We sell character toys under our own brand and have them made under contract.
For next year's range we need a walking toy warrior robot with a shield and a blaster, for children from five years.

1. Volume: 60,000 a year.
2. It walks forward on a hard, level floor at 50 mm/s or more and stays upright. Holding its legs still must harm neither the child nor the drive.
3. It stands 340 to 420 mm high. With shield and blaster in its hands it is at most 260 mm wide.
4. It weighs at most 1 kg with cells.
5. A child will lean on it. Standing on both feet, it carries 110 N straight down on the crown, or on the brow 28 mm ahead of the hips. The shoulder and elbow joints each take 30 N.
6. Arms and head are posed by hand. Shoulders and elbows each move through at least 80 degrees, and the head turns at least 10 degrees each way. The arms keep their pose with a 30 g shield in the left hand and a 20 g blaster in the right.
7. Shield and blaster pull out by hand. The blaster can also be parked on the body.
8. Red lights show in the eyes, at both shoulders, and in the blaster while it is held. A button on the front starts sounds.
9. It runs at 4.5 V from AA cells (IEC LR6). The cells are reached only with a tool, and the cover's fasteners stay with the cover. A cell put in backwards must do no harm.
10. It is for dry indoor use, and meets EN 71-1, EN IEC 62115 and ASTM F963.

The designer's answer:

**What the brief asks of the structure**

1. At an estimated 940 g the robot presses on the floor with 8 to 10 N. A leaning child adds 110 N, so leaning sizes the legs and walking sizes the motor. The brow is the harder case, because the load also tries to tip the trunk forward over the hips.

**Walking without falling over**

2. Both feet stay on the floor and shuffle. The legs stand 41 mm from the midline and each foot is 66 mm wide, so a foot's inner edge is 8 mm short of the midline. A robot that lifted one foot would tip unless its trunk also swung sideways, which needs another mechanism.

3. Each sole carries two wheels of 16 mm with rubber tyres, on a 70 mm wheelbase. A pawl drops into an 18-tooth ratchet on each wheel, so the wheel rolls forward only. The foot pushed back grips while the other rolls on. A tail on the pawl meets a rib, so the pawl cannot fall over when the toy is upside down.

4. The soles must stay flat. With a rigid ankle, a swing of 7.8 degrees would lift one end of a 120 mm foot by about 16 mm. A link inside each leg, also 155 mm between pins and 15.7 mm ahead of it, makes a parallelogram that keeps the sole level.

5. One crank shaft drives both legs. Its pins stand half a turn apart on a radius of 3 mm and run in slots 22 mm below the hips. Two motors would drift out of step. The swing is 7.8 degrees each way, and one turn gives 4 × 155 × sin 7.8° = 84 mm of travel.

**Enough torque, but not enough to hurt**

6. At the crank, each leg's drag acts on a lever of 155 / 22 × 3 = 21 mm. With 1 N of drag on the rolling foot, matched by the gripping one, the two legs ask for 0.042 N m. Raising the trunk at each step adds about 0.012 N m. The need is 0.054 N m.

7. A 260-size can motor gives 1.2 mN m at 6,500 rpm. Four spur stages of module 0.5 (10:30, 10:32, 10:35, 10:36) make 121:1. At 62% efficiency the crank gets 0.09 N m at 54 rpm. A worm of the same ratio at 40% would give 0.058 N m, which leaves hardly any margin.

8. The last gear drives the shaft through six 45-degree ridges under a 17 N spring, and slips at about 0.15 N m. A foot held at mid-swing then feels about 0.15 / 0.021 = 7 N; near the ends of the swing the lever shrinks and the force rises. The last teeth see 0.15 / 0.009 = 16.7 N, or 16.7 / (3.1 × 0.5 × 0.3) = 36 MPa with a form factor of 0.3. Acetal yields at about 65 MPa, so it takes this for short spells; how many has to be tested. The three compound gears run on 2 mm steel shafts in greased plain bores.

**A child leaning on the brow**

9. The brow load lies 28 mm ahead of the hips, and leg and link resist it as a couple: 110 × 28 / 15.7 / 2 = 98 N in each link. The link is an acetal H section of 8 by 8 mm that buckles at about 190 N (π² × 2,600 × 175 / 155²). A solid 5 mm square bar would buckle at 56 N.

10. Legs and links hang on two 5 mm rods through the gearbox. The hip rod is spring steel, because a sideways push at a foot has a 185 mm lever on it. Sleeves on the gearbox carry the rods out to the legs.

**Arms that stay where they are put**

11. The left arm with its shield, held level, needs about 0.08 N m at the shoulder. An acetal leaf clicks into a notched ring of 16 mm radius and slips at about 0.27 N m. The same leaf serves the neck and, on an 11.5 mm radius, the elbows, where it starts to slip at about 0.1 N m. Friction joints would need no leaf, but they loosen with wear.

12. The shield's grip has a sprung tongue whose bead clicks into the fist. Two sprung contacts in the right fist both hold the blaster and feed its lamp. A holster on the right thigh nips the blaster's grip.

**Cells, lamps and leads**

13. Three AA cells stand in a back pack. Cells in the feet would lower the centre of gravity, but their leads would flex at hip and ankle on every step. The door's two M2.5 screws have a narrow neck that keeps them in the door, and they run in brass inserts. Ribs at each plus contact pass a cell's nub but not its flat end, to keep a reversed cell out of the circuit, though with too little to spare.

14. The load is about 0.65 A walking. A slide switch turns it off, and a 1.1 A resettable fuse, not in the model yet, is to protect the supply. The lamp leads run with slack through the neck, the hollow shoulders and the right elbow. The legs carry no wires.

**Making 60,000 a year**

- Shells: injection-moulded ABS (the gearbox glass-filled PBT), generally 1.8 mm thick with 1.5 degrees of draft on the skins. At this volume moulds give styling, bosses and bearings in one piece. Blow moulding could not form the inner bosses.
- Trunk and head split front from back, so that the mechanism can be laid in. Legs and arms split left from right, so that they close over their pivots.
- Gears, links, cranks, wheels, pawls and leaves: moulded acetal, which slides and springs well.
- Clear red lenses, stud rings and barrel: moulded polystyrene. Tyres: moulded rubber.
- Rods, shafts and axles: cut wire. The crank shaft and link pins are headed.
- Cell contacts: stamped spring steel. Fist and blaster contacts: stamped phosphor bronze.
- Bought: motor and pinion, speaker, switches, LEDs, plugs and sockets, inserts and screws. One size, 2.6 × 8, does 55 of the screw joints.

**Order of assembly and service**

1. Lay the chest front face down and fit the speaker. Join waist front, board, button and pelvis front, and lay them on.
2. Build the gearbox with motor, clutch and gears. Press on the cranks and push in the rods.
3. Load wheels and pawls into the soles, screw on the feet, pin the links and close the legs. Hang the legs on the rods.
4. Lay in the walking gear, then the arms and the head.
5. Build the back with its pack, plug in seven keyed plugs, lower the back and drive eight screws.
6. Load the cells and fit door, shield and blaster.

For service, the same eight screws open the trunk.

**Check against the brief**

- Volume: not shown yet. The processes suit 60,000 a year, but mould cavities and assembly hours have to be worked out.
- Speed: to be tested. 84 mm × 0.89 turns a second, less a tenth for play and ratchets, gives 67 mm/s.
- Staying upright: to be tested; both feet stay down.
- Held legs: to be tested; the clutch limits the torque, but the force at a foot rises near the ends of the swing, and its peak has to be worked out before release.
- Height: met, about 380 mm to the fin tips. Width: met, about 231 mm over the shield.
- Mass: open. The estimate of 940 g, of which the cells are about 70 g, leaves only 60 g to spare; to be weighed, and the shells lightened if it is over.
- 110 N on crown and brow: to be tested. The links hold if they share the load; one alone would see 196 N and buckle, so the effect of their play has to be worked out. The right gearbox half's long sleeve is the other weak spot. If its tip took all of a link's load it would see 98 × 18.5 / 49 = 37 MPa, close to the strength of ABS. That would be too little margin under a child, so both gearbox halves are moulded in glass-filled PBT, about three times as strong. Its shrinkage and the wear in its bearings have to be checked.
- 30 N at the joints: to be tested on whole arms. By calculation the shoulder spigot sees 30 × 20.6 / 205 = 3 MPa and the elbow's bores about 1.2 MPa.
- Posing range: met with the arms raised, with 90 degrees at the shoulders, 94 at the elbows and 15 degrees each way at the neck. The elbow goes fully straight only with the arm raised. Let right down, the arm meets the leg, and the first step should click it clear with about 2 N, which has to be tried.
- Holding pose: to be tested; by calculation a leaf starts to lift at about 1.7 times the load at the shoulders and 2.5 times at the elbows while new. Acetal relaxes under preload, so aged leaves need the test too.
- Shield, blaster and parking place: provided; the forces to pull them out are to be tested.
- Lights and sounds: to be tested. Four red LEDs, the speaker and the button's tact switch are drawn, but the sound chip, fuse and other small parts of the board are not, and must be added first.
- 4.5 V from AA cells, tool access, captive screws: met, with 3 × 1.5 V and two cross-recess screws whose 2.5 mm thread can't drop through the door's 2.1 mm holes.
- Reversed cell: missed; the ribs keep a flat end only about 0.1 mm clear of the unloaded tongue. A slightly bent tongue could close the circuit, and the charged cell could leak or burst. Longer ribs would jam a long cell with a short nub, so the plus tongues must be set further back; how far has to be worked out for the shortest cell, and may cost contact force.
- Toy standards: to be tested. Dry indoor use: met; it asks for no seals, and there are none.
- A sideways wrench at a foot is a risk I can't accept. The hip rod bears about 90 N there (90 × 185 / 12.3 = 1,350 MPa), but its sleeves may give first, even in glass-filled PBT, and a leg could then fold under a leaning child. Bearing at the sleeves' tips, the rod would put 90 × 185 / 49 × 18.5 / 49 = 128 MPa on the right one, about all that this PBT bears. That sleeve needs a thicker wall or ribs, and what it then bears has to be tested.

**To be done next**

The model that follows doesn't have the new plus ends, the stronger sleeve or the board's small parts yet, and all three hold up its release.

1. Redraw the cell bay's plus ends, and try each cell backwards.
2. Strengthen the right hip sleeve, mould trial gearboxes in the glass-filled PBT, then load the brow and wrench the feet.
3. Add the sound chip, fuse and other small parts to the board, and work out the peak force at a held foot.

design.py (build123d, millimetres) builds the pieces and their assembly, and ends with product, the parts list, where each made piece names the folder of its shop programs. Its other words: bodies: what moves as one, the first standing still; joins: how the copies of a body hold; joints: a tree, each at 0 in the pose drawn; holds_by: the pair that keeps a setting, or hand, or load; flexible: thin and springy; stops: copies that meet at the end of a range; loops: pins that close a linkage; couples: gears, screws, belts and cables; followers: pushed along until they touch; rolls: how it runs on the floor; cables: drawn only; order: each copy with the way it comes from, and how far; show: about six seconds of the product at work; comes_out: pulls right out; along: threaded on before the wire is fixed; bends: pressed aside as the other moves; yearly: how many are made in a year; spec: the ratings, loads, sizes and flows of such a product; drives: what moves each axis; tools: tool points with their payload. Part 1 of 4:

FILE: design.py
"""Thunder Warrior: a walking toy robot of moulded shells, driven by one motor."""

import math
from functools import cache
from itertools import accumulate

from build123d import *


# The robot faces -x. Every moulding is drawn as it lies in its mould: the parting on z = 0, the cavity above.
# A body is a list of rows (y, x0, x1, height, fullness[, rise[, slant]]); an outline is a list of corners (x, y[, radius]).

# ---- Mouldings and their screws
WALL = 1.8
DRAFT = 1.5  # skins
RIB, RIB_DRAFT = 1.2, 0.7
PLAY = 0.2  # between mouldings that run or slip together
CEMENT = 0.05  # bond line
SCREW_D, SCREW_L, PILOT_D, SCREW_HOLE = 2.6, 8, 2.05, 2.9
BOSS_D, WELL_D, WELL_OUTSIDE = 5.5, 5.6, 8.2
BOSS_ENTRY, WELL_FLOOR = 1, 1.6  # each boss enters its well, which locates the halves
SEAT = BOSS_ENTRY + WELL_FLOOR
PILOT_DEEPEST = 21  # a screw stands at (x, y[, lift]): under a high roof its well reaches so far across the seam, and the boss is short enough to core
PEG_D, LINE_DEEP = 3, 0.6
LED_D, LED_FLANGE = 5, 5.8
FAR = 90  # beyond any moulding

# ---- Walking gear: each leg and its link are a parallelogram, swung by a crank pin in a slot
LEG_L, LEG_Y, HIP_X, ANKLE_Z = 155, 41, 8, 31.5
CRANK_R, CRANK_DROP, CRANK_PIN, CRANK_HUB = 3, 22, 6, 8
SWING = math.degrees(math.atan(CRANK_R / CRANK_DROP))
HIP_Z = ANKLE_Z + LEG_L * math.cos(math.radians(SWING))
CRANK_Z = HIP_Z - CRANK_DROP
LINK_AT = (-15.7, 3)  # the link's pins, seen from hip and ankle
LINK_W, LINK_T, LINK_WALL, LINK_HUB = 8, 8, 2, 11
HIP_D = 5  # both rods through the gearbox; the hip rod bears 90 N sideways at a foot
ROD_D, SHAFT_D, BORE_PLAY, PRESS = 3, 2, 0.15, 0.08
HIP_ROD_L, LINK_ROD_L, ANKLE_PIN_L, LINK_PIN_L, AXLE_L, GEAR_SHAFT_L, CRANK_SHAFT_L = 101, 85, 59, 28, 40, 17, 45

# ---- Legs: origin at the hip, x to the rear, y up
LEG_ROWS = [(-172, -44, 27, 31, (3, 6), 0, 0), (-154, -44, 26.5, 31, (3, 6), 0, 0), (-143, -44, 23.5, 31, (3, 5.5), 0, 0), (-133, -44, 21, 31, (3, 4.6), 0, 0), (-118, -44, 19.5, 30.5, (2.8, 3.4), 0, 0),
            (-106, -44, 16.5, 29.5, (2.6, 3), 0, 0), (-92, -40.5, 13, 26, (2.6, 3), 0, 0), (-78, -36, 8, 21, 3, 0, 0), (-67, -33, 3.5, 16, 3.4, 0, 0),
            (-57, -35, 7.5, 17, 3.8, 0, 0.05), (-44, -39, 11, 19, 4, 0, 0.13), (-37, -40, 12, 19, 4, 0, 0.15)]
THIGH_TOP = {"outer": [(-31, -40, 13, 16, (3.4, 4), 0, 0.15), (-24, -39, 13.5, 13, (2.7, 4), 0, 0.13), (-10, -36, 13.5, 10.3, (2.4, 3.6), 0, 0.05), (8, -33, 13, 8, (2.4, 3.4), 0, 0)],
             "inner": [(-31, -40, 13, 17, 4.3, 0, 0.15), (-24, -39, 13.5, 16.5, 4.5, 0, 0.13), (-10, -36, 13.5, 16.5, 4.5, 0, 0.05), (8, -33, 13, 16, 4.5, 0, 0)]}
CALF_ROWS = [(-106, 0, 14.5, 6, 2.5), (-97, 0, 20.5, 8, 2.5), (-92, 0, 19.5, 8, 2.5), (-82, 0, 8, 6, 2.5)]
LEG_PROFILE = [(-50, -7), (-11, -7, 2), (0, 6, 3.9), (11, -7, 2), (30, -7), (30, -134), (18.5, -137, 3), (17, -167, 14),
               (-8, -167, 9), (-27, -117.5, 1), (-50, -117.5)]
SHIN_LINES = [[(-50, -106.5), (25, -106.5)], [(-50, -112.3), (-17, -112.3), (-14, -117.5), (0, -117.5), (4, -112.3), (25, -112.3)],
              [(-40, -67.5), (-29, -67.5)], [(-2, -67.5), (10, -67.5)], *([(15, y), (25, y)] for y in (-115.3, -118.3, -121.3))]
SHIN_SLOTS = [[(-14, -122), (-11, -141.5), (-5.5, -141.5), (-7.5, -122)], [(-4, -122), (-2.5, -141.5), (4.5, -141.5), (1.5, -122)]]
SHIN_PANEL = [(-27, -80), (-24, -105), (9, -105), (0, -74)]
THIGH_PANEL = {"outer": [(-34, -31), (-14, -26, 20), (8, -25.5), (7, -40), (1, -58), (-28, -59), (-34, -43)],
               "inner": [(-34, -42), (-14, -36, 20), (7, -34.5), (1, -58), (-28, -59)]}  # the inner one ends under the crank
KNEE, KNEE_SEAT, KNEE_D, KNEE_TOP_D, KNEE_H, KNEE_RAYS = (-15.5, -67.5), 15, 23, 14, 7, 8
KNEE_PLATE_ROWS = [(-95, -9, 9, 43.5, 9), (-92, -11.8, 11.8, 44, 9), (-82, -12.3, 12.3, 46, 9), (-68, -12.3, 12.3, 48, 9), (-53, -12.3, 12.3, 45.3, 9),
                   (-41, -11.8, 11.8, 42.7, 9), (-38, -9, 9, 42.2, 9)]
KNEE_PLATE_BACK = [(-100, 43), (-92, 40.7), (-78, 36.3), (-67.5, 33.3), (-57, 35.4), (-44, 39.4), (-38, 40.3), (-34, 40.6)]  # y, and how far ahead of the hip
KNEE_PEGS = [-56, -80]
LEG_SCREWS = [(-28, -24), (1, -43), (-29, -93, 3), (2, -100, 6)]
HOLSTER_AT, HOLSTER_SEAT, HOLSTER_PEGS = (-14, -45), 20, [(0, -4), (0, 4)]
HOLSTER_W, HOLSTER_GAP, HOLSTER_NIP, HOLSTER_JAW = 12, 15.8, 14.5, 1.6
HOLSTER_BED, HOLSTER_H = 11.5, 22.5  # the grip lies so far out that the barrel clears the shin
HIP_BOSS, SLOT_WALL, ANKLE_BOSS_D = 9.8, 13, 15

# ---- Feet: origin on the floor under the ankle
SOLE_TOP, SOLE_H = 7, 5.8
FOOT_LEVELS = [(4, -76.2, 44.2, 33.2, 3.7, 0, 0), (7, -76, 44, 33, 3.7, 0, 0), (15, -75, 43, 32.3, 3.7, 0, 0.01), (22.5, -72.5, 40.5, 30, 3.6, 0, 0.025),
               (28, -68, 36.5, 26, 3.5, 0, 0.04), (31.3, -62, 31, 20.5, 3.5, 0, 0.045), (32.3, -57, 26, 16, 3.5, 0, 0.045)]
SOLE_LEVELS = [(-3, -75.7, 43.7, 32.7, 3.7, 0, 0), (0, -75.5, 43.5, 32.5, 3.7, 0, 0), (3.5, -74.7, 42.7, 31.7, 3.7, 0, 0), (SOLE_H, -72.5, 40.5, 29.5, 3.7, 0, 0)]
INSTEP_R, INSTEP_HALF, INSTEP_END, INSTEP_BACK = 55, 14.2, 124, [(-5, 42.5), (9, 8)]
HUB_R, HUB_HALF, RECESS_R = 13, 26, 19
LINK_WINDOW = (-28, -5.5, -11.2, 11.2)
WHEEL_D, WHEEL_X, WHEEL_HALF, TYRE_W, TYRE_SEAT, TYRE_BORE = 16, (-53, 17), 18, 5.5, 10.8, 10.1
RATCHET_TEETH, RATCHET_TIP, RATCHET_ROOT, RATCHET_W = 18, 7, 6.1, 5
PAWL_AT, PAWL_W, PAWL_BITES = (10.5, 7.5), 4, 80  # its pivot from the wheel's axle, and the angle of the tooth that it holds
PAWL_TAIL, PAWL_LIFT = (4.4, 0.8), 20  # its tail meets a rib, so it cannot fall over when the toy is upside down
AXLE_RIB = (18.4, 21.4)
SOLE_SCREWS = [(-66, 0), (35.5, 0), (-30, -22), (-30, 22)]

# ---- Gearbox: origin on the crank shaft, z to the robot's left
MODULE, PINION_TEETH, BACKLASH = 0.5, 10, (0.03, 0.07)  # taken off the teeth of pinion and wheel; the centres are nominal
WHEEL_TEETH = [30, 32, 35, 36]  # from the motor to the crank
SHIFTS = [0, 0.4, 0.4, 0.4]  # each pinion out and its wheel in; the motor's stock pinion has none
TRAIN_ANGLES = [141, 107, 70, 50]  # from each wheel to the pinion that drives it
GEAR_W, GEAR_MOUTH = 2.6, (1.7, 1.7, 2.4)
GEAR_Z = [(1.4, 10), (9.8, 4.5), (6.6, -3.3)]  # each compound gear: its wheel's outer face, its pinion's end
OUTPUT_Z, OUTPUT_W, CLUTCH_Z, CLUTCH_D, CLUTCH_TOOTH, COLLAR_Z = -2.6, 3.1, 3.3, 14, 0.7, -10.8
JOURNAL_D, DISC_SEAT_D = 4, 3.4  # the crank shaft steps down: the clutch disc passes its end freely and stops on the journal
CRANK_FLAT, CRANK_FLAT_L = 1, 7  # from the axis; both flats lie in one plane, which sets the pins half a turn apart
SPRING_WIRE, SPRING_D, SPRING_COILS, SPRING_FREE = 0.7, 6.2, 4, 13.1  # 17 N on the ridges: the clutch slips at 0.15 N m
BOX_HALF, BOX_WALL, BOX_LID, BOX_STEP, BOX_ENDS = 14, 1.6, 6, 16, (-20.5, 22)
BOX_OUTLINE = [(BOX_ENDS[0], -12, 5), (15.6, -12, 5), (BOX_ENDS[1], 3), (BOX_ENDS[1], 20), (19.4, 44.5, 5), (-12, 44.5, 5), (BOX_ENDS[0], 32, 5)]
BOX_SCREWS = [(-15.7, -7.2), (12, -7.2), (-15.7, 9), (14.9, 39.9)]
SLEEVE_END = LEG_Y - 16.5
BOX_TENON = (8, 14, 7, 3)  # from y, to y, half width, reach
MOTOR_D, MOTOR_FLATS, MOTOR_L, MOTOR_CAP, MOTOR_BOSS, MOTOR_SHAFT_L, MOTOR_SCREWS = 24, 18.3, 27, 5, 6.2, 10, 8.5
MOTOR_TAGS, GEAR_SHAFT_Z, CRANK_WEB_Y = 8, (4.1, 4.1, 2.5), 24

# ---- Trunk: y is the height over the floor, z the depth from the seam; 0 is the front half, 1 the back
PELVIS_BOTTOM, PELVIS_TOP = 165, 191
PELVIS_ROWS = [(160, 55.3, 43.5, 36.3), (176, 55, 43, 36.2), (186, 54.2, 42.5, 36), (189.5, 53, 41.7, 35.6), (PELVIS_TOP, 51, 39.7, 34.5)]  # y, half width, depths
HIP_GUARD_ROWS = [(160, 57.6, 28, 25), (176, 57.2, 27, 24.5), (183, 56.7, 24, 22), (188, 55.8, 17, 16), (190.3, 54, 9, 9)]
PELVIS_OPENING = (47.5, 33.8, 31)
PELVIS_SCREWS = [(-19, 174, 22), (19, 174, 22)]
BUCKLE_OUTLINE, BUCKLE_PEGS = [(12.4, 165.3), (10.3, 180), (12.6, 190.6)], [(0, 168), (0, 184)]
WAIST_ROWS = [(PELVIS_TOP + 0.2, 50, 37.5, 34), (199, 47.2, 35.8, 31.8), (206.5, 44, 34.3, 30.8), (212.5, 41.6, 33.6, 30.5), (214.3, 43.3, 34.6, 30.6),
              (220.5, 44.8, 35.6, 30.8), (229, 46.4, 37, 31), (236, 41, 37.5, 29), (252, 30, 37.5, 25)]
WAIST_GROOVES, WAIST_TOP, WAIST_FULLNESS = (199, 206.5, 220.5), 247, (3.3, 4)
WAIST_OPENING = (45.5, 31.8, 30.3)
WAIST_SCREWS, WAIST_LUG_W, WAIST_LUG_Z = [(-20, 184), (20, 184)], 9, (32, 28)  # two lugs of each half are screwed to bosses under the pelvis's deck
BELLY_SEAT, BELLY_OUTLINE = 33, [(15.5, 192.5, 1), (15.5, 214), (19.3, 239, 1.5), (10, 242.3), (0, 243)]
BELLY_FACE = [(190, 38.5), (211, 37.5), (216, 37.5), (245, 44)]
BELLY_BARS, BELLY_TONGUE = (198.7, 201.7), [(3.4, 196.5), (3.4, 203.5), (5.3, 208)]
BELLY_PEGS = [(-9, 206), (9, 206), (-12, 235), (12, 235)]
BUTTON_AT, BUTTON_D, BUTTON_TIP, BUTTON_COLLAR = (0, 234), 7.5, 55.5, 49
BUTTON_STROKE = 0.4  # to its stop; the tact switch closes at 0.25, and the board gives the rest under 30 N
CHEST_ROWS = [(240, -60, 60, 63.5, 2.9, 19), (243, -61, 61, 64.3, 2.9, 18), (252, -61.3, 61.3, 62.5, 2.9, 14.5), (267, -61.3, 61.3, 57, 3, 9.5), (281, -60.5, 60.5, 49, 3.1, 5),
              (290, -58, 58, 41, 3.2, 2), (295, -54, 54, 33, 3.3, 0), (297.5, -46, 46, 25, 3.4, -0.7)]
UNDER_CHEST_ROWS = [(226, -47, 47, 28, 2.9, 4.5), (228, -51, 51, 38, 2.9, 6.5), (233, -56, 56, 48.5, 2.8, 8), (238.5, -58.8, 58.8, 54.5, 2.8, 11),
                    (242, -59.2, 59.2, 56.3, 2.8, 15), (252, -58, 58, 55, 2.8, 16)]
BACK_ROWS = [(226, -47, 47, 23, 3.2, 2.5), (228, -51, 51, 28, 3.2, 2.5), (233, -56, 56, 32.5, 3.3, 2), (240, -59.7, 59.7, 36, 3.5, 1), (245, -61.1, 61.1, 38, 3.6, 0.5),
             (254, -61.3, 61.3, 39.8, 3.8, 0), (267, -61.3, 61.3, 40.5, 4, 0), (281, -60.5, 60.5, 40.2, 4, 0), (290, -58, 58, 39.5, 4, -0.3), (295, -54, 54, 38, 4, -0.6),
             (297.5, -46, 46, 34, 4, -0.9)]
BACK_BLOCK, BACK_BLOCK_Z = (31, 49, 283, 298.5), (-0.9, 40.5)
CHEST_ARCH, ARCH_RIM = [(35, 222), (29, 233), (20.5, 241.3), (10, 244), (0, 244.8)], 3.6
WAIST_EARS, WAIST_EAR_W = [(-47, 240, 14), (47, 240, 14)], 13
CHEST_SCREWS = [(-41, 288, 19), (41, 288, 19), (-37, 255, 29), (37, 255, 29), *WAIST_EARS]
EMBLEM_AT, EMBLEM_D, CHEST_VENTS = (-30, 276), 26, [(30, 281), (34, 280.5), (38, 280)]
BREAST_PLATE = [(3.4, 262), (3.4, 281.5), (27, 290.5), (27, 293.5), (22, 294.5)]
KNOB_AT, KNOB_D, KNOB_REACH = (43, 301.5), 10, (15, 10)
COLLAR_R, COLLAR_TOP = 21.5, 303
SHOULDER_Z, SHOULDER_Y, SPIGOT_D = 267.7, 81, 14
RING_R, RING_Y, RING_W, NOTCH_PITCH, NOTCH_DEEP = 16, 50.5, 5, 7.5, 0.7
ARM_LUG, NECK_LUG = (6, 20.2), (3, 19.5)  # width, reach
LEAF_L, LEAF_W, LEAF_T, LEAF_SPAN, LEAF_NOSE, LEAF_PRELOAD = 34, 6.6, 1.6, 29, 1.3, 0.5  # slips at about 0.27 N m
LEAF_NIP = 0.22  # four beads on its edges keep it in its pockets
NECK_D, NECK_FLANGE, NECK_TURN = 20, (288, 295), 15
NECK_WAY = 2.4  # the eye lamp's leads are knotted behind this hole, on the neck's axis
SPEAKER_AT, SPEAKER_Z, SPEAKER_D = (29, 274.5), 33, 28
BOARD_SIZE, BOARD_Y, BOARD_Z, BOARD_T, BOARD_SCREWS = (45, 36), 226, 23, 1.6, [(-18, 226), (18, 226)]
SOCKETS = {"fist": (-17, 14.5), "right lamp": (-9, 14.5), "eyes": (9, 14.5), "left lamp": (17, 14.5), "motor": (-12, -14.5), "speaker": (12, -14.5), "supply": (0, -14.5)}
SOCKET_SIZE, PLUG_PITCH, PLUG_TOP = (5.9, 4.5, 6), 2, 8  # JST PH, two poles
POWER_LEAD, LAMP_LEAD = 1.2, 0.8  # 26 and 30 AWG

# ---- Back pack
PACK_ROWS = [(205, -20, 20, 39, 4), (207, -22.5, 22.5, 41, 4), (222, -28.5, 28.5, 47.8, 4.5), (234, -30.5, 30.5, 52.8, 4.5), (250, -31.5, 31.5, 55.3, 4.5),
             (267, -31.5, 31.5, 56, 4.5), (278, -30.5, 30.5, 53.5, 4.5), (289, -27, 27, 48, 4.3), (296, -20, 20, 42, 4)]
PACK_SEAT = [(195, 31.2), (230, 31.2), (233, 33), (240, 36.4), (246, 38.5), (254, 40.1), (267, 40.8), (284, 40.3), (300, 39.3)]  # y, depth
PACK_RIM = [(222, 41.4), (228, 41.4), (234, 44.1), (240, 46.3), (250, 47.9), (267, 48.4), (274, 46.8), (278, 44.9), (280.5, 43), (283, 43)]  # blunts the edges where pack and door meet
PACK_LINES = [[(26.5, 279), (34, 279)], [(26, 251), (34, 255)], [(25.5, 231), (34, 235)]]
CELL_D, CELL_L, CELL_PITCH = 14.3, 50.3, 15  # IEC LR6 (AA)
BAY_W, BAY_L, BAY_Y, BAY_FLOOR = 46, 55, 252.5, 27
DOOR_SCREWS, DOOR_SEAT = [(0, 220.5), (0, 284.5)], 43.5
DOOR_THREAD, DOOR_NECK, DOOR_SCREW_L, DOOR_HOLE = 2.5, (1.8, 6), 10, 2.1  # captive: the thread is screwed through the door once, and the neck then slides in it
INSERT_D, INSERT_L, INSERT_Z = 3.5, 4, 37.7
PACK_SCREWS, PACK_SCREW_SEATS = [(-7.6, 288), (7.6, 288), (-13.5, 212), (13.5, 212)], (37.4, 28.6)
SWITCH_AT, SWITCH_SIZE, SWITCH_LEVER, SWITCH_TRAVEL = (0, 211), (12.7, 6.9, 8), (4, 3, 4), 4
STRIP_T, STRIP_R, CONTACT_H, CONTACT_W, TONGUE_W, TONGUE_SLOT, TONGUE_L, TONGUE_BEND = 0.3, 1.2, 16.5, 12, 4.4, 0.9, 9.2, 14
TONGUE_FREE, TONGUE_STOP = 4.5, 1.6  # degrees more when free, for 5 N; a rib behind each tongue saves it from a knock
PLUS_GUARD = (3.1, 3.4)  # half gap and reach of two ribs that pass a cell's nub, but keep a flat end off the plus tongue
BARB_H, BARB_L, CONTACT_BARB, CONTACT_CORNER = 0.35, 1.6, 2.2, 2.5

# ---- Head
SKULL_ROWS = [(316, -24, 24, 24, 2.2), (334, -27.3, 27.3, 29, 2.1), (345, -28.5, 28.5, 30, 2.2), (355, -27.5, 27.5, 28.5, 2.2), (362, -23.8, 23.8, 25, 2.2),
              (368, -17.5, 17.5, 19, 2.1), (372, -10.5, 10.5, 11.5, 2), (373.6, -4, 4, 4.5, 2)]
SKULL_BACK_DEPTHS = [26, 33, 35.5, 34.5, 30.5, 23.5, 14.5, 6]
MASK_ROWS = [(306.5, -22, 22, 29.5, 2), (309, -23, 23, 30.5, 2), (322, -26.3, 26.3, 32.5, 1.9), (332.3, -28, 28, 33.7, 1.8)]
CHEEK_ROWS = [(306, -25.5, 25.5, 31, 2.25), (324, -30.3, 30.3, 34, 2.2)]
CHEEK_OUTLINE = [(11.5, 308.5), (31, 308.5), (31, 322), (17, 322)]
BROW_ROWS = [(339, -34.2, 34.2, 35, 2.2, 5), (347, -34.7, 34.7, 34.5, 2.2, 3), (352, -34, 34, 33, 2.2, 1), (355, -31, 31, 30.5, 2.2, -0.8)]
BAND_ROWS = [(339, -34.2, 34.2, 38, 2.6), (347, -34.7, 34.7, 39.2, 2.6), (352, -34, 34, 38.8, 2.6), (355, -31, 31, 36.5, 2.6)]
NAPE_ROWS = [(306.5, -28, 28, 27.5, 2.6), (310, -29.2, 29.2, 30, 2.6), (318.5, -31.6, 31.6, 32, 2.6), (326, -32.6, 32.6, 36, 2.6), (339, -33.6, 33.6, 37.4, 2.6),
             (346, -33, 33, 37, 2.6)]
GUARD_OUTLINE, GUARD_DEEP = [(28, 306.5), (32.3, 318.5), (33.2, 326), (34.5, 338), (33.4, 344)], 4
CREST_ROWS = [(346, -29, 29, 32.5, 2.1), (352, -29, 29, 33.5, 2.1), (356, -25, 25, 31.7, 2.1), (360, -17, 17, 29.3, 2.3), (364, -10, 10, 26, 2.8), (366.5, -6, 6, 23.3, 3)]
CREST_JEWEL = [(3.8, 350.5), (6.3, 358), (3.3, 364.3)]
RIDGES, RIDGE_W = [(12.3, 365.5, 373.8, 17.5), (22, 358, 365.6, 15)], 5  # x, foot, top and reach of each rib over the crown
NOSE_OUTLINE, NOSE_TIP = [(0, 328.5), (4.2, 333), (4.2, 343), (0, 348.5)], 35.5
EYE_OUTLINE, EYE_CORNER = [(4.7, 333), (23, 333.8), (30, 335.8), (30, 339.3), (16, 341), (4.7, 341.5)], 7.5
BROW_WINDOWS = [[(11.4, 346.3), (18.4, 345.6), (18.6, 352.4), (12.4, 353)], [(23.6, 344.6), (28, 343.6), (28.4, 350), (24.4, 351)]]
MOUTH_SLOTS, MOUTH_Y = (-5.7, 0, 5.7), (313, 326)
JAW_TUBE, JAW_TUBE_D, JAW_TUBE_REACH = (24.5, 308), 8, (18, 4)
NAPE_LINES = (311.5, 315, 322.5, 326)
HEAD_SCREWS, EYE_LAMP = [(0, 319, 10), (0, 359, 10)], (0, 337)
EAR_Y, EAR_Z, EAR_TILT, EAR_PEGS = 33.9, 330, 6.5, [(4.5, -6), (4.5, 6)]
EAR_BASE = [(-0.5, -12), (2, -14.5), (14, -11), (24, -4.5), (26, 7), (23.5, 10.5), (10, 14.5), (4, 14), (1, 10.5)]
EAR_PAD = [(-0.6, -13.6), (3, -13.4), (14, -10.5), (23.5, -4.2), (25.3, 6.8), (23, 10), (10, 13.6), (-0.6, 13.8)]  # on the helmet, under the ear's whole rim
EAR_TOP, EAR_H = [(6.8, -10), (7.6, -11), (13.5, -8.7), (21.5, -3.6), (23.2, 5.5), (21.7, 7.8), (11.5, 11), (9.5, 11), (8.7, 9.5)], 9.5
FIN_ROWS = [(6, 9, 19.5, 5.5, 3), (13, 8, 20.5, 6, 3), (16, 7.5, 21.5, 7, 3), (19, 7.5, 25.3, 8, 3), (25, 8.5, 26.5, 8, 3), (31, 11.5, 27.5, 7, 3),
            (34, 15, 28, 5.8, 3), (43, 20, 29.7, 4.5, 3), (49, 23.2, 29.3, 3.8, 3), (51, 25, 28, 2.8, 3)]
FIN_ROOT = (11.3, 8.3, 20.2, 5.9, 3, 0.1, -0.3)  # the fin's hollow ends at the plate's rim
FIN_RIBS = [[(12.6, 10), (14.3, 22), (17.7, 31)], [(15.7, 10), (19.3, 22), (22, 31)]]
FIN_FACETS = [[(10.5, 23), (12.5, 19.5), (18, 24), (18, 32), (13.5, 29.5)], [(21.5, 32.5), (23.7, 30), (27, 35), (27, 42)]]

# ---- Arms: y along the limb toward the shoulder, x to the rear, z outward
SHOULDER_POSE, ELBOW_POSE = {1: 1.5 * NOTCH_PITCH, -1: 2.5 * NOTCH_PITCH}, {1: 49.5, -1: 41}  # left, right
ARM_RANGE, ELBOW_STRAIGHT = 90, -4.3
BALL_R, BALL_HALF, BALL_FLAT, BALL_SCREWS = 30, 19.4, -24.5, [(-21.5, 0), (21.5, 0)]
LENS_D, LENS_RIM_D, LENS_TEETH, LENS_SEAT = 31.5, 36.6, 32, 16
STUD_ANGLES, STUD_L, STUD_D, STUD_TOP = [-22.5 + 45 * k for k in range(6)], 14, 9, 33
STUD_BACK, STUD_STEM, BAND_R, BAND_W, BAND_T = 28.8, 8, 27, 1.6, 2  # each stud bears on the floor of its pocket, and the band only keeps it in
UPPER_ARM_ROWS = [(-63.5, -8, 2, 9.5, 2.6), (-61.5, -12, 7, 12.5, 2.6), (-57, -16, 14, 14, 2.6), (-51, -18, 18.3, 14.1, 2.6), (-44, -18.4, 18.7, 14.2, 2.6),
                  (BALL_FLAT - 0.2, -18.6, 18.7, 14.5, 2.6)]
ARM_NECK = (10, 7, 2.5)  # half width, height, flange
ELBOW, ELBOW_CAP_D, TRUNNION_D, ELBOW_PAD, ELBOW_EYE, ELBOW_FACE = (-2.8, -51.3), 18.4, 9, 14.2, (15.45, 17.2), 20.6
ELBOW_RATCHET_R, ELBOW_CLICK, ELBOW_LEAF_WAY = 11.5, ELBOW_POSE[1] - ELBOW_POSE[-1], -74  # a leaf in the forearm clicks into it: 0.1 N m to start, against the shield's 0.04
FOREARM_ROWS = [(-46.3, -13, 23.4, 16.5, 3.2), (-41, -14, 24, 17.3, 3.3), (-31, -15.8, 24.8, 18.7, 3.5), (-20, -17, 25.3, 19.3, 3.8), (-5, -17, 25.6, 19.5, 4.2),
                (8, -17, 25, 19.5, 4.4), (19, -17, 24, 19.3, 4.4)]
FOREARM_PROFILE = [(-30, -50), (32, -50), (32, 6), (22, 14.8, 2), (15.8, 12.5), (8.3, 5.6), (-7.8, -6.7), (-16, -19.5), (-30, -19.5)]
ELBOW_BLOCK, ELBOW_BLOCK_H = [(-15.4, -26), (-15.3, -18.5), (-11.5, -11.5), (-20, -3.8, 1.5), (-23.8, -9.5, 5), (-24, -15.5, 3), (-17.5, -22)], 7.4
FOREARM_PAD, FOREARM_PAD_TOP = [(-8.3, -35.5), (18.8, -35), (16.5, -9.3), (-7, -10.3)], (23, 20)
CUFF_LINES, FOREARM_SCREWS = (-41.5, -36.8), [(15, -19), (-6, -30)]
WRIST_X, WRIST_NECK = 5.2, (10, 8, 2.5)
PALM_ROWS = [(-75, -14, 26.5, 14, 3), (-70, -16.5, 28.5, 17.8, 3.2), (-60, -16.9, 28.8, 19.5, 3.3), (-52, -14.8, 26, 18.2, 3.2), (-46.5, -12.6, 23, 16.2, 3.2)]
FINGERS = [(-11, 18.8), (0.3, 21.2), (11.6, 21.2), (22.9, 18.8)]  # x, height
FINGER_ROWS = [(-6.6, 4, 6), (-5.6, 2, 2.3), (-3.5, 0.6, 0.6), (0, 0, 0), (3.5, 0.6, 0.6), (5.6, 2, 2.3), (6.6, 4, 6)]  # across; shorter, lower by
FINGER_SPAN = (-80.5, -54)
THUMB_ROWS = [(-71, -13, -7, 18, 3), (-68, -15.5, -3.5, 22, 3), (-62, -16, -3, 23, 3), (-60, -15.3, -3.6, 22, 3), (-57, -15.5, -2.5, 22.5, 3), (-52, -13, -2, 20, 3), (-49, -10, -3, 16, 3)]
SOCKET_X, SOCKET_Y, SOCKET, SOCKET_DEEP, FIST_SCREW = -17, -68.5, 12, 14, (17, -63)
FIST_CONTACT_AT, FIST_CONTACT_Z, FIST_CONTACT_W = (4, SOCKET_Y), 7.5, 6
CATCH_DEEP, CATCH_H, CATCH_W, CATCH_L, CATCH_T = 10, 0.6, 5, 13, 1.4  # the shield's tongue, whose bead clicks into a groove so deep in the socket

# ---- Shield: origin on its post's end, z forward; blaster: origin on the socket's mouth
SHIELD_POST = (-26, SOCKET_Y - (SOCKET - PLAY) / 2)  # on the fist
SHIELD_OUTLINE = [(23, -76.5, 6), (43, -24, 25), (43, 24, 25), (23, 76.5, 6)]
SHIELD_R, SHIELD_TILT, SHIELD_FACE, SHIELD_RIM, SHIELD_POST_D, SHIELD_BOSS_D = 400, 6, 15.5, 3.2, 12, 30
SHIELD_KEY = (5, 3)  # two keys on the grip keep the shield upright
SHIELD_PANEL = [(10, 13), (22, 18), (31, 42), (19.5, 70.5, 4)]
SHIELD_CLIP, SHIELD_RIBS = [(33, 15), (45.5, 11.5), (45, 30), (40, 31.5), (33, 26)], (-5, 0, 5)
BLASTER_AT, BLASTER_RAKE, BLASTER_HALF = (-15.5, 33), 4, 8.2
BLASTER_OUTLINE = [(0, 8), (9, 7.5), (16.3, 10.4), (49.2, 10.2), (49.2, 0), (45, -2), (41.4, -20), (-5.6, -22), (-9, -16.5), (-48, -14.5), (-52, -7),
                   (-52, 5), (-48, 8.8), (-40, 8.8), (-40, -7.2), (0, -7.2)]
BLASTER_BULGE = [(-37, -16, 3, 10.5, 2.2), (-32, -17, 3.5, 13, 2.2), (-22, -16.5, 2, 13, 2.2), (-10, -13.5, -3.5, 10.5, 2.2), (-4, -11, -7, 8.5, 2.2)]
BLASTER_SCREWS, BLASTER_SEAT = [(22, 5), (-46, -7.5)], 2
GRIP_OUTLINE, GRIP_HALF, TRIGGER_AT = [(-7.5, 0.9), (7.5, 0.9), (7.8, 16), (-7.6, 16)], 7, (10.3, 11.3)
BLASTER_LINES = [[(31, 12), (32, 3)], [(27, 1), (29, -4), (26.5, -5), (27.5, -10), (30, -11), (29, -17)], [(33.5, 5.5), (43, 5.5)], [(44.5, 12), (44.5, 2)], [(3, 9), (3, -23)]]
FRONT_SIGHT = [(-48, 8), (-46.5, 11.8), (-44, 11.8), (-41, 8)]
BARREL_D, BARREL_L = 14, 44
STAPLE_W, STAPLE_Y, STAPLE_LEG, STAPLE_R = 6.4, (-12, -3), 4, 0.9  # the blaster's contacts
STAPLE_BARB = 1.7  # from its back to the barbs' shoulders, which catch under the plug's wall
FIST_CONTACT_RUN = (6.5, [10.5, 8.2, 1.8], [10, -45])  # from its solder tag's end to its hole, straight lengths, bends
FIST_EYE = (4.8, 1.2)  # the lead's hole in the tag: how far behind the screw, and its size
FIST_CONTACT_FREE = 4  # degrees more when free: the plug bends each finger 0.75, for 3.5 N, and together they hold ten times the blaster's weight


# ---- Features that all mouldings share

def sin(degrees):
    return math.sin(math.radians(degrees))


def cos(degrees):
    return math.cos(math.radians(degrees))


def tan(degrees):
    return math.tan(math.radians(degrees))


def polar(radius, angle, about=(0, 0)):
    return about[0] + radius * cos(angle), about[1] + radius * sin(angle)


def paired(spots):
    """The spots and their mirror images across x = 0."""
    return [(side * x, *rest) for x, *rest in spots for side in (1, -1)]


def symmetric(corners):
    """A whole outline from its right half."""
    return [*corners, *((-x, *rest) for x, *rest in reversed(corners) if x)]


def section(y, x0, x1, high, n0, n1, rise, slant, lean, foot):
    """A D across Y, from x0 to x1 and high above the parting. Fullness 2 is an ellipse, 6 nearly square; both flanks lean in.
    Without a foot it is mirrored to a whole oval."""
    mid, half, poles = (x0 + x1) / 2, (x1 - x0) / 2, []
    lean = min(lean, 0.5 * half / high)
    for k in range(17):
        angle, power = k * 180 / 16, 2 / (n1 if k < 8 else n0)
        across = 0 if k == 8 else math.copysign(1 if k in (1, 15) else abs(cos(angle)) ** power, 8 - k)
        z = foot if k in (0, 16) else high * (1 if k in (7, 9) and power < 1 else sin(angle) ** power)
        x = across * (half - lean * z)
        poles.append((mid + x, y + rise * z / high + slant * x, z))
    knots = [0, 0, 0, *range(15), 14, 14, 14]
    other = Edge.make_line(poles[-1], poles[0]) if foot else Edge.make_bspline([(x, y, -z) for x, y, z in poles[::-1]], knots, 3)
    return Wire([Edge.make_bspline(poles, knots, 3), other])


def even(rows, count):
    """Rows at even steps, on curves that pass through the given ones and never overshoot them."""
    steps = [math.hypot(b[0] - a[0], max(abs(v - u) for u, v in zip(a[1:4], b[1:4]))) for a, b in zip(rows, rows[1:])]
    rates = [[(v - u) / h for u, v in zip(a, b)] for a, b, h in zip(rows, rows[1:], steps)]
    slopes = [rates[0], *([2 * p * q / (p + q) if p * q > 0 else 0 for p, q in zip(a, b)] for a, b in zip(rates, rates[1:])), rates[-1]]
    starts, out = [0, *accumulate(steps)], []
    for i in range(count):
        s = i * starts[-1] / (count - 1)
        k = max(j for j in range(len(steps)) if starts[j] <= s)
        t, h = (s - starts[k]) / steps[k], steps[k]
        out.append([(1 + 2 * t) * (1 - t) ** 2 * a + t * (1 - t) ** 2 * h * p + t * t * (3 - 2 * t) * b + t * t * (t - 1) * h * q
                    for a, b, p, q in zip(rows[k], rows[k + 1], slopes[k], slopes[k + 1])])
    return out


def completed(rows):
    """Rows with all eight numbers; the two ends take the rise that gives them draft."""
    out = []
    for k, (y, x0, x1, high, n, *rest) in enumerate(rows):
        along = (y - rows[0][0]) / (rows[-1][0] - rows[0][0])
        rise = rest[0] if rest else tan(RIB_DRAFT) * high * (1 - 2 * along)
        out.append([y, x0, x1, high, *(n if isinstance(n, tuple) else (n, n)), rise, rest[1] if rest[1:] else 0])
    return out


def shrunk(rows, inset):
    """The rows of the surface that lies inset under the given one (over it, if negative)."""
    fine, first, last, way, out = even(rows, 300), rows[0][0], rows[-1][0], math.copysign(1, inset), []
    for row in fine[::4] + fine[-1:]:
        y = first + inset + (row[0] - first) * (last - first - 2 * inset) / (last - first)
        near = [(r, math.sqrt(max(inset ** 2 - (r[0] - y) ** 2, 0))) for r in fine if abs(r[0] - y) <= abs(inset) + 1e-6]
        near = near or [(min(fine, key=lambda r: abs(r[0] - y)), abs(inset))]
        x0, x1, high = (s * way * min(s * way * r[i] - reach for r, reach in near) for i, s in ((1, -1), (2, 1), (3, 1)))
        if x1 - x0 > 1.5 and high > 0.8:
            out.append([y, x0, x1, high, *row[4:6], row[6] * high / row[3], row[7]])
    return out


def body(rows, inset=0, count=24, ruled=False):
    """A half body along Y, from just under the parting upward; with inset, the surface so far under its skin."""
    rows = completed(rows)
    if not ruled:
        rows = even(shrunk(rows, inset) if inset else rows, count)
    wires = []
    for k, row in enumerate(rows):
        a, b = rows[max(k - 1, 0)], rows[min(k + 1, len(rows) - 1)]
        flare = [(a[1] - b[1]) / (b[0] - a[0]), (b[2] - a[2]) / (b[0] - a[0])]
        lean = tan(DRAFT) + (0 if ruled else max(0, *(-row[6] / row[3] * f for f in flare)))
        wires.append(section(*row, lean, -0.6 - max(inset, -0.3)))
    return Solid.make_loft(wires, ruled)


def mound(levels, inset=0, count=16):
    """A whole body along Z through levels (z, x0, x1, half width, fullness, 0, slant)."""
    levels = completed(levels)
    levels = even(shrunk(levels, inset) if inset else levels, count)
    return Solid.make_loft([Rot(90, 0, 0) * section(*level, 0, 0) for level in levels])


def outline(corners, radius=0):
    """A flat outline; a corner's third number is its own radius."""
    area = sum(a[0] * b[1] - a[1] * b[0] for a, b in zip(corners, [*corners[1:], corners[0]]))
    corners = corners if area > 0 else corners[::-1]
    with BuildSketch() as flat:
        Polygon(*(c[:2] for c in corners), align=None)
        for x, y, *own in corners:
            if r := own[0] if own else radius:
                fillet(flat.vertices().sort_by_distance((x, y, 0))[0], r)
    return flat.face()


def oblong(x0, x1, y0, y1, radius=0):
    return outline([(x0, y0), (x1, y0), (x1, y1), (x0, y1)], radius)


def stroke(path, width):
    """The outline of a line of that width along a path."""
    ways = [(Vector(b) - Vector(a)).normalized() for a, b in zip(path, path[1:])]
    sides = []
    for point, before, after in zip(path, [ways[0], *ways], [*ways, ways[-1]]):
        way = (before + after).normalized()
        sides.append((Vector(point), Vector(-way.Y, way.X) * (width / 2 / way.dot(after))))
    return outline([tuple(p + s)[:2] for p, s in sides] + [tuple(p - s)[:2] for p, s in reversed(sides)])


def prism(face, z0, z1, draft=0):
    """The outline at z0, drawn to z1 and narrowing on the way by the draft."""
    solid = Solid.extrude(face, (0, 0, abs(z1 - z0)))
    if draft:
        solid = solid.draft(solid.faces() - solid.faces().filter_by(Plane.XY), Plane.XY, draft)
    return (solid if z1 > z0 else solid.mirror(Plane.XY)).moved(Pos(0, 0, z0))


def block(x0, x1, y0, y1, z0, z1):
    return Solid.make_box(abs(x1 - x0), abs(y1 - y0), abs(z1 - z0), Plane((min(x0, x1), min(y0, y1), min(z0, z1))))


def post(at, d, z0, z1, draft=0):
    """A round post, d across at z0, widening toward z1 by the draft."""
    plane, high = Plane((*at[:2], z0), z_dir=(0, 0, z1 - z0)), abs(z1 - z0)
    return Solid.make_cone(d / 2, d / 2 + high * tan(draft), high, plane) if draft else Solid.make_cylinder(d / 2, high, plane)


def rod(start, end, d):
    way = Vector(end) - Vector(start)
    return Solid.make_cylinder(d / 2, way.length, Plane(start, z_dir=way))


def rib(x0, x1, y0, y1, z0, z1=FAR):
    """A rib of that size at its free end z0, thickening toward its root."""
    grow = abs(z1 - z0) * tan(RIB_DRAFT)
    return prism(oblong(min(x0, x1) - grow, max(x0, x1) + grow, min(y0, y1) - grow, max(y0, y1) + grow), z1, z0, RIB_DRAFT)


def turned(profile, at=(0, 0)):
    """A round body about Z from corners (radius, z[, fillet])."""
    return Solid.revolve(outline(profile).moved(Rot(90, 0, 0)), 360, Axis.Z).moved(Pos(*at[:2]))


def dome(at, d, z, high):
    """A rivet head: a cap of a ball, standing on z."""
    radius = (d * d / 4 + high * high) / 2 / high
    return Solid.make_sphere(radius, Plane((*at, z + high - radius)), angle1=math.degrees(math.asin(max((radius - high - 0.6) / radius, 0))))


def drum(radius, y0, y1):
    """A round body along Y on the parting, with draft on its ends."""
    return rod((0, y0 - 1, 0), (0, y1 + 1, 0), 2 * radius) & prism(oblong(-radius - 2, radius + 2, y0, y1), -0.6, radius + 1, RIB_DRAFT)


def raised(faces, over, z0, z1):
    """Pads that stand up to the surface over, which they meet between z0 and z1."""
    return [prism(face, z0, z1, RIB_DRAFT) & over for face in faces]


def sunk(faces, under, z0, z1):
    """Recesses that go down to the surface under, which they meet between z0 and z1."""
    return [prism(face, z1, z0, RIB_DRAFT) - under for face in faces]


def bore(at, d, z0, z1):
    """A cored hole, d across at its far end z1 and wider toward its mouth z0."""
    return post(at, d, z1, z0, RIB_DRAFT)


def peg(at, z0, z1):
    r = PEG_D / 2 - 0.03
    return turned([(0, z0), (r + (z0 - z1) * tan(RIB_DRAFT), z0), (r, z1 + 0.4), (r - 0.4, z1), (0, z1)], at)


def lift(at):
    return at[2] if at[2:] else 0


def seated(at):
    """Where a screw's head bears in its well."""
    return *at[:2], SEAT - lift(at)


def bosses(spots, z=-3):
    return [post(at, BOSS_D, lift(at) or z, FAR, RIB_DRAFT) for at in spots]


def boss_ends(spots, z=0):
    r = BOSS_D / 2
    return [turned([(0, -BOSS_ENTRY), (r - 0.4, -BOSS_ENTRY), (r - 0.1, 0.3 - BOSS_ENTRY), (r - 0.1, 0.5), (0, 0.5)], at).moved(Pos(0, 0, z + lift(at))) for at in spots]


def pilots(spots, room, z=-BOSS_ENTRY):
    """Holes for tapping screws, with a lead-in, cored down to the roof of the room (or to a height)."""
    holes, r = [], PILOT_D / 2
    for at in spots:
        roof = room if isinstance(room, (int, float)) else max(point.Z for point, _ in room.find_intersection_points(Axis((*at[:2], 0), (0, 0, 1))))
        mouth = z + lift(at)
        deep = min(roof - mouth - 0.2, PILOT_DEEPEST)
        holes.append(turned([(0, mouth - 0.1), (r + 0.4, mouth - 0.1), (r, mouth + 0.4), (r - deep * tan(0.55), mouth + deep), (0, mouth + deep)], at))
    return holes


def lamp_post(at, z):
    return post(at, LED_FLANGE + 2.4, z, FAR, RIB_DRAFT)


def lamp_seat(at, z, z1, slot):
    """The seat of an LED's flange in a lamp post, the bore for its legs, and a slot for its leads."""
    return [post(at, LED_FLANGE + 2 * CEMENT, z - 1, z + 1), bore(at, 4.2, z, z1), prism(oblong(at[0] - 1.5, at[0] + 1.5, at[1] - 6, at[1]), z - 1, slot, RIB_DRAFT)]


def well_walls(spots, z=-3):
    return [post(at, WELL_OUTSIDE, -lift(at) or z, FAR, RIB_DRAFT) for at in spots]


def well_ends(spots):
    """What of the wells' walls lies across the seam."""
    return [post(at, WELL_OUTSIDE, -lift(at), 0, RIB_DRAFT) for at in spots if lift(at)]


def wells(spots, z=0):
    """A screw's well, its clearance hole, and under them the seat of the other half's boss."""
    seat, hole, well = BOSS_D / 2 + 0.05, SCREW_HOLE / 2, WELL_D / 2
    return [turned([(0, z - 1), (seat, z - 1), (seat, z + BOSS_ENTRY), (hole, z + BOSS_ENTRY), (hole, z + SEAT), (well, z + SEAT),
                    (well + FAR * tan(RIB_DRAFT), z + FAR), (0, z + FAR)], at).moved(Pos(0, 0, -lift(at))) for at in spots]


def trim_to_parting(z=0):
    add(block(-4 * FAR, 4 * FAR, -5 * FAR, 5 * FAR, z - FAR, z), mode=Mode.SUBTRACT)


def other_hand(part):
    return part.mirror(Plane.YZ)


# ---- Legs

@cache
def leg_body(half, inset=0):
    return body([*LEG_ROWS, *THIGH_TOP[half]], inset, 40)


def leg_profile():
    return prism(outline(LEG_PROFILE), 0, 40, RIB_DRAFT)


def knee_peg_holes():
    return [rod((-50, y, 0), (-28, y, 0), PEG_D + 2 * CEMENT) for y in KNEE_PEGS]


def knee_boss(foot=0):
    """The round boss at the knee, with a barred hollow in its top."""
    with BuildPart() as boss:
        add(turned([(0, -foot), (KNEE_D / 2, -foot), (KNEE_D / 2 - 0.3, 2.5, 2), (KNEE_TOP_D / 2, KNEE_H - 1.2), (KNEE_TOP_D / 2 - 0.2, KNEE_H), (0, KNEE_H)]))
        with BuildSketch(Plane.XY.offset(KNEE_H)):
            Circle(KNEE_TOP_D / 2 - 1.8)
            Rectangle(KNEE_TOP_D, 2.4, mode=Mode.SUBTRACT)
        extrude(amount=-1.2, mode=Mode.SUBTRACT)
        with PolarLocations(0, KNEE_RAYS, 180 / KNEE_RAYS):
            add(sideways([(KNEE_TOP_D / 2 + 0.3, KNEE_H - 1.9), (KNEE_D / 2 - 1, 2.5), (KNEE_D / 2, 2.5), (KNEE_D / 2, KNEE_H), (KNEE_TOP_D / 2 + 0.3, KNEE_H)], 0.35), mode=Mode.SUBTRACT)
    return boss.part


def knee_room(inset):
    top = KNEE_H - 1.2 - inset * 0.8
    return turned([(0, -4), (KNEE_D / 2 - inset, -4), (KNEE_D / 2 - inset - 0.4, 1.4), (KNEE_TOP_D / 2 - inset / 3, top), (0, top)])


def leg_room(half, inset):
    with BuildPart() as room:
        add(leg_body(half, inset))
        add(body(CALF_ROWS, inset, 10))
        add(post(KNEE, KNEE_D + 2 + 2 * inset, KNEE_SEAT - inset, FAR, 8), mode=Mode.SUBTRACT)
        if half == "inner":
            add(knee_room(inset).moved(Pos(*KNEE, KNEE_SEAT)))
    return room.part


@cache
def leg_half(half):
    """Thigh and shin in one. The inner half has the screw wells and the crank slot."""
    inner, ankle, room = half == "inner", (0, -LEG_L), leg_room(half, WALL)
    link_guide = rib(LINK_AT[0] - 3, LINK_AT[0] + 3, -12 - RIB, -12, LINK_T / 2 + 0.5)  # keeps the link on its rod
    inside = [post((0, 0), HIP_D + 4, -3, FAR, RIB_DRAFT), post(ankle, ANKLE_BOSS_D - 5, HUB_HALF + 2 * PLAY, FAR, DRAFT)]
    inside += [*well_walls(LEG_SCREWS), rib(-5.5, 5.5, -CRANK_DROP - 9, -CRANK_DROP + 9, SLOT_WALL)] if inner else [*bosses(LEG_SCREWS), link_guide]
    with BuildPart() as leg:
        add(leg_body(half))
        add(raised([outline(panel, 2) for panel in (SHIN_PANEL, THIGH_PANEL[half])], leg_body(half, -0.7), 5, 34))
        add(sunk([*(stroke(line, 1.4) for line in SHIN_LINES), *(outline(slot) for slot in SHIN_SLOTS)], leg_body(half, LINE_DEEP), -1, 33), mode=Mode.SUBTRACT)
        add(body(CALF_ROWS, 0, 10))
        add(post(KNEE, KNEE_D + 2, KNEE_SEAT, FAR, 8), mode=Mode.SUBTRACT)
        add(turned([(0, 29.5), (ANKLE_BOSS_D / 2, 29.5), (ANKLE_BOSS_D / 2 - 0.3, 31.6), (4.6, 31.6), (4.4, 32.3), (2.1, 32.3), (2, 31), (0, 31)], ankle))
        add(knee_boss(2).moved(Pos(*KNEE, KNEE_SEAT)) if inner else post((0, 0), HIP_D + 2.3, 7, HIP_BOSS))
        add(room.cut(*inside), mode=Mode.SUBTRACT)
        add(leg_profile(), mode=Mode.INTERSECT)
        add([post((0, 0), HIP_D + BORE_PLAY, 17 if inner else 11, -1, 0.55), bore(ankle, ROD_D + BORE_PLAY, 20, ANKLE_PIN_L / 2 + PLAY), *knee_peg_holes()], mode=Mode.SUBTRACT)
        if inner:
            add(well_ends(LEG_SCREWS))
            add(wells(LEG_SCREWS), mode=Mode.SUBTRACT)
            with BuildSketch(Plane.XY.offset(SLOT_WALL + 4)):  # crank slot
                with Locations((0, -CRANK_DROP)):
                    SlotCenterToCenter(2 * CRANK_R + 1, CRANK_PIN + PLAY, rotation=90)
            extrude(amount=-5, taper=RIB_DRAFT, mode=Mode.SUBTRACT)
        else:
            add(boss_ends(LEG_SCREWS))
            add([*pilots(LEG_SCREWS, room), post(KNEE, PEG_D + 2 * CEMENT, 10, 20)], mode=Mode.SUBTRACT)
    return leg.part


def make_left_leg_outer():
    return leg_half("outer")


def make_left_leg_inner():
    return other_hand(leg_half("inner"))


def make_right_leg_outer():
    with BuildPart() as leg:
        add(leg_half("outer"))
        with BuildSketch(Plane.XY.offset(HOLSTER_SEAT - 2)):  # the holster's seat
            with Locations(HOLSTER_AT):
                RectangleRounded(9, 15, 2)
        extrude(amount=2)
        add([post((HOLSTER_AT[0] + x, HOLSTER_AT[1] + y), PEG_D + 2 * CEMENT, 12, 22) for x, y in HOLSTER_PEGS], mode=Mode.SUBTRACT)
    return other_hand(leg.part)


def make_right_leg_inner():
    return leg_half("inner")


def make_knee_cap():
    with BuildPart() as cap:
        add(knee_boss())
        add(knee_room(1.5), mode=Mode.SUBTRACT)
        add(peg((0, 0), KNEE_H - 2, -3))
    return cap.part


def across(profile, half):
    """A profile in (y, z), drawn across X."""
    return Solid.extrude(outline(profile).moved(Plane.YZ.offset(-half).location), (2 * half, 0, 0))


def knee_plate_back():
    return across([*KNEE_PLATE_BACK, (KNEE_PLATE_BACK[-1][0], -5), (KNEE_PLATE_BACK[0][0], -5)], 20)


def make_knee_plate():
    """A hollow wedge on the front of the knee; z is ahead of the hip."""
    with BuildPart() as plate:
        add(body(KNEE_PLATE_ROWS, 0, 20))
        add(sunk([stroke([(-15, KNEE[1]), (15, KNEE[1])], 1.2)], body(KNEE_PLATE_ROWS, 0.4, 20), 28, 50), mode=Mode.SUBTRACT)
        add(body(KNEE_PLATE_ROWS, 1.5, 20).cut(*(post((0, y), PEG_D + 1, 38, FAR, RIB_DRAFT) for y in KNEE_PEGS)), mode=Mode.SUBTRACT)
        add(knee_plate_back(), mode=Mode.SUBTRACT)
        add([post((0, y), PEG_D, 39, 32.5, -RIB_DRAFT) for y in KNEE_PEGS])
    return plate.part

def make_holster():
    """Two sprung jaws on the right thigh, which nip the blaster's grip; x is out from the thigh."""
    gap, nip, tip = HOLSTER_GAP / 2, HOLSTER_NIP / 2, HOLSTER_H
    jaw = [(0, gap + HOLSTER_JAW), (tip, gap + HOLSTER_JAW, 0.6), (tip, gap + 0.2), (tip - 1.2, nip), (tip - 1.8, nip), (tip - 3, gap), (HOLSTER_BED, gap, 0.6)]
    with BuildPart() as holster:
        profile = outline([*jaw, *((x, -y, *r) for x, y, *r in reversed(jaw))])
        profile -= oblong(2, HOLSTER_BED - HOLSTER_JAW, -gap, gap, 0.6)
        add([prism(profile, 0, side * HOLSTER_W / 2, 0.55) for side in (1, -1)])
        add([peg(at, 1, -2.8).moved(Rot(0, 90, 0)) for at in HOLSTER_PEGS])
    return holster.part


def make_link():
    """Keeps the sole level. Its upper eye is blind, so the two links trap their rod."""
    eye, hub, half, inboard = HIP_D + 3.6, ROD_D + 3.2, LINK_W / 2, SLEEVE_END + 0.3 - LEG_Y
    with BuildPart() as link:
        for side in (1, -1):
            add(prism(outline(symmetric([(half, -LEG_L - half, 3), (half, -1)])), 0, side * LINK_T / 2, RIB_DRAFT))
            add(prism(oblong(LINK_WALL - half, half - LINK_WALL, 5 - LEG_L, -6, 1), side * LINK_T / 2, side * LINK_WALL / 2, RIB_DRAFT), mode=Mode.SUBTRACT)
        add([post((0, 0), eye, 0, z, -RIB_DRAFT) for z in (3.2, inboard)])
        add([post((0, -LEG_L), hub, 0, z, -RIB_DRAFT) for z in (LINK_HUB, -LINK_HUB)])
        add(post((0, 0), HIP_D + BORE_PLAY, LINK_ROD_L / 2 - LEG_Y + PLAY, inboard - 1, 0.55), mode=Mode.SUBTRACT)
        add([post((0, -LEG_L), ROD_D - PRESS, -2, 2), *(bore((0, -LEG_L), ROD_D + 0.05, side * (LINK_HUB + 1), side * 2) for side in (1, -1))], mode=Mode.SUBTRACT)
    return link.part


# ---- Feet

def sideways(profile, half):
    """A profile in (x, z), drawn across Y."""
    return Solid.extrude(outline(profile).moved(Plane.XZ.offset(-half).location), (0, -2 * half, 0))


def instep(inset):
    """The arc that the shin's lip rides on, with its cheeks."""
    r, low = INSTEP_R - inset, -14
    with BuildPart() as arch:
        with BuildSketch(Plane.XZ.shift_origin((0, 0, ANKLE_Z))):
            with BuildLine():
                ThreePointArc(polar(r, 178), polar(r, 150), polar(r, INSTEP_END + inset))
                back = [(x - inset * 0.8, z - inset * 0.8) for x, z in INSTEP_BACK]
                Polyline(polar(r, INSTEP_END + inset), *back, (back[-1][0] + 1, low + inset), (-r - 0.5, low + inset), polar(r, 178))
            make_face()
        extrude(amount=FAR, both=True)
        add(prism(oblong(-FAR, FAR, -INSTEP_HALF + inset, INSTEP_HALF - inset), 15, FAR, 1), mode=Mode.INTERSECT)
    return arch.part


def ankle_arch(radius, half, z):
    """A half drum on the ankle's axis, with flanks that run on to z."""
    way = math.copysign(1, z - ANKLE_Z)
    lean, start = abs(z - ANKLE_Z) * tan(2), (radius * cos(2), ANKLE_Z - way * radius * sin(2))
    with BuildPart() as arch:
        with BuildSketch(Plane.XZ):
            with BuildLine():
                ThreePointArc((-start[0], start[1]), (0, ANKLE_Z - way * radius), start)
                Polyline(start, (radius + lean, z), (-radius - lean, z), (-start[0], start[1]))
            make_face()
        extrude(amount=half, both=True)
    return arch.part


def foot_body(inset):
    """The foot with its instep and hub, less the round recesses that the shin's cheeks swing in."""
    core = prism(oblong(-FAR, FAR, -HUB_HALF - 0.2 + inset, HUB_HALF + 0.2 - inset), 8, FAR, RIB_DRAFT)
    with BuildPart() as foot:
        add(mound(FOOT_LEVELS, inset))
        add([instep(inset), ankle_arch(HUB_R - inset, HUB_HALF + 2, 16 + inset)])
        add(ankle_arch(RECESS_R + inset, 50, 60) - core, mode=Mode.SUBTRACT)
    return foot.part


def link_window():
    return prism(oblong(*LINK_WINDOW), FAR, ANKLE_Z + 18, RIB_DRAFT)


def foot_pin_holes(side):
    """The holes of the ankle pin and the link's pin in one flank."""
    return [rod((x, side * y, ANKLE_Z + z), (x, side * FAR, ANKLE_Z + z), ROD_D + BORE_PLAY) for x, z, y in ((0, 0, HUB_HALF - 4), (*LINK_AT, INSTEP_HALF - 4))]


def axle_places():
    """(x, z) of each wheel's axle and of its pawl's."""
    return [(x + dx, WHEEL_D / 2 + dz) for x in WHEEL_X for dx, dz in ((0, 0), PAWL_AT)]


def make_foot():
    room, top = foot_body(WALL), SHAFT_D / 2 + BORE_PLAY
    keepers = [rib(x - 2.5, x + 2.5, side * AXLE_RIB[0], side * (AXLE_RIB[0] + 1.4), z + top) for x, z in axle_places() for side in (1, -1)]
    with BuildPart() as foot:
        add(foot_body(0))
        add(room.cut(*keepers, *bosses(SOLE_SCREWS, 3)), mode=Mode.SUBTRACT)
        trim_to_parting(SOLE_TOP)
        add(boss_ends(SOLE_SCREWS, SOLE_TOP))
        add([*pilots(SOLE_SCREWS, room, SOLE_TOP - BOSS_ENTRY), link_window(), *foot_pin_holes(1), *foot_pin_holes(-1)], mode=Mode.SUBTRACT)
    return foot.part


def make_sole():
    """Drawn upside down. The axles lie in blind notches, which the foot's ribs close."""
    floor, r = SOLE_H - WALL / 2, (SHAFT_D + BORE_PLAY) / 2
    with BuildPart() as sole:
        add(mound(SOLE_LEVELS, 0, 8))
        add(mound(SOLE_LEVELS, WALL, 8).cut(*well_walls(SOLE_SCREWS)), mode=Mode.SUBTRACT)
        trim_to_parting()
        for x, z in axle_places():
            axis, top = SOLE_TOP - z, SOLE_TOP - z - SHAFT_D / 2 - BORE_PLAY
            add([rib(x - 2.5, x + 2.5, side * AXLE_RIB[0], side * AXLE_RIB[1], top, floor) for side in (1, -1)])
            half = AXLE_L / 2 + PLAY
            add([rod((x, -half, axis), (x, half, axis), 2 * r), block(x - r, x + r, -half, half, top - 1, axis)], mode=Mode.SUBTRACT)
        for x in WHEEL_X:
            add(block(x - 6.8, x + 6.8, -WHEEL_HALF - PLAY, WHEEL_HALF + PLAY, SOLE_H - WALL - 0.1, SOLE_H + 1), mode=Mode.SUBTRACT)
            pivot, under = x + PAWL_AT[0], SOLE_TOP - WHEEL_D / 2 - PAWL_AT[1] + r + 0.1
            add([rib(pivot - 1.5, pivot + 1.5, side * (PAWL_W / 2 + 0.3), side * (PAWL_W / 2 + 0.3 + RIB), under, floor) for side in (1, -1)])
            stop = SOLE_TOP - WHEEL_D / 2 - PAWL_AT[1] + PAWL_TAIL[0] * sin(PAWL_LIFT) + PAWL_TAIL[1] * cos(PAWL_LIFT)
            add(rib(pivot + 3, pivot + 3 + 1.4, -PAWL_W / 2, PAWL_W / 2, stop, floor))
        add(wells(SOLE_SCREWS), mode=Mode.SUBTRACT)
    return sole.part


def make_wheel():
    """A ratchet between two tyre seats."""
    pitch, seat, shoulder, hole = 360 / RATCHET_TEETH, TYRE_SEAT / 2, WHEEL_HALF - TYRE_W - PLAY, (SHAFT_D + BORE_PLAY) / 2
    half = [(RATCHET_ROOT - 0.1, 0), (RATCHET_ROOT - 0.3, shoulder), (seat + 0.04, shoulder), (seat - 0.04, WHEEL_HALF), (seat - 1.1, WHEEL_HALF),
            (seat - 1.4, 1.2), (hole + 1.2, 1.2), (hole + 1.1, 7), (hole + 0.1, 7), (hole, 0)]
    with BuildPart() as wheel:
        add(turned([*half, *((r, -z) for r, z in reversed(half[1:-1]))]))
        with BuildSketch():
            Polygon(*(polar(r, PAWL_BITES + k * pitch) for k in range(RATCHET_TEETH) for r in (RATCHET_ROOT, RATCHET_TIP)), align=None)
            Circle(seat - 0.5, mode=Mode.SUBTRACT)
        extrude(amount=RATCHET_W / 2, both=True)
    return wheel.part


def make_tyre():
    with BuildPart() as tyre:
        add(turned([(TYRE_BORE / 2, -TYRE_W / 2), (WHEEL_D / 2, -TYRE_W / 2, 0.6), (WHEEL_D / 2, TYRE_W / 2, 0.6), (TYRE_BORE / 2, TYRE_W / 2)]))
    return tyre.part
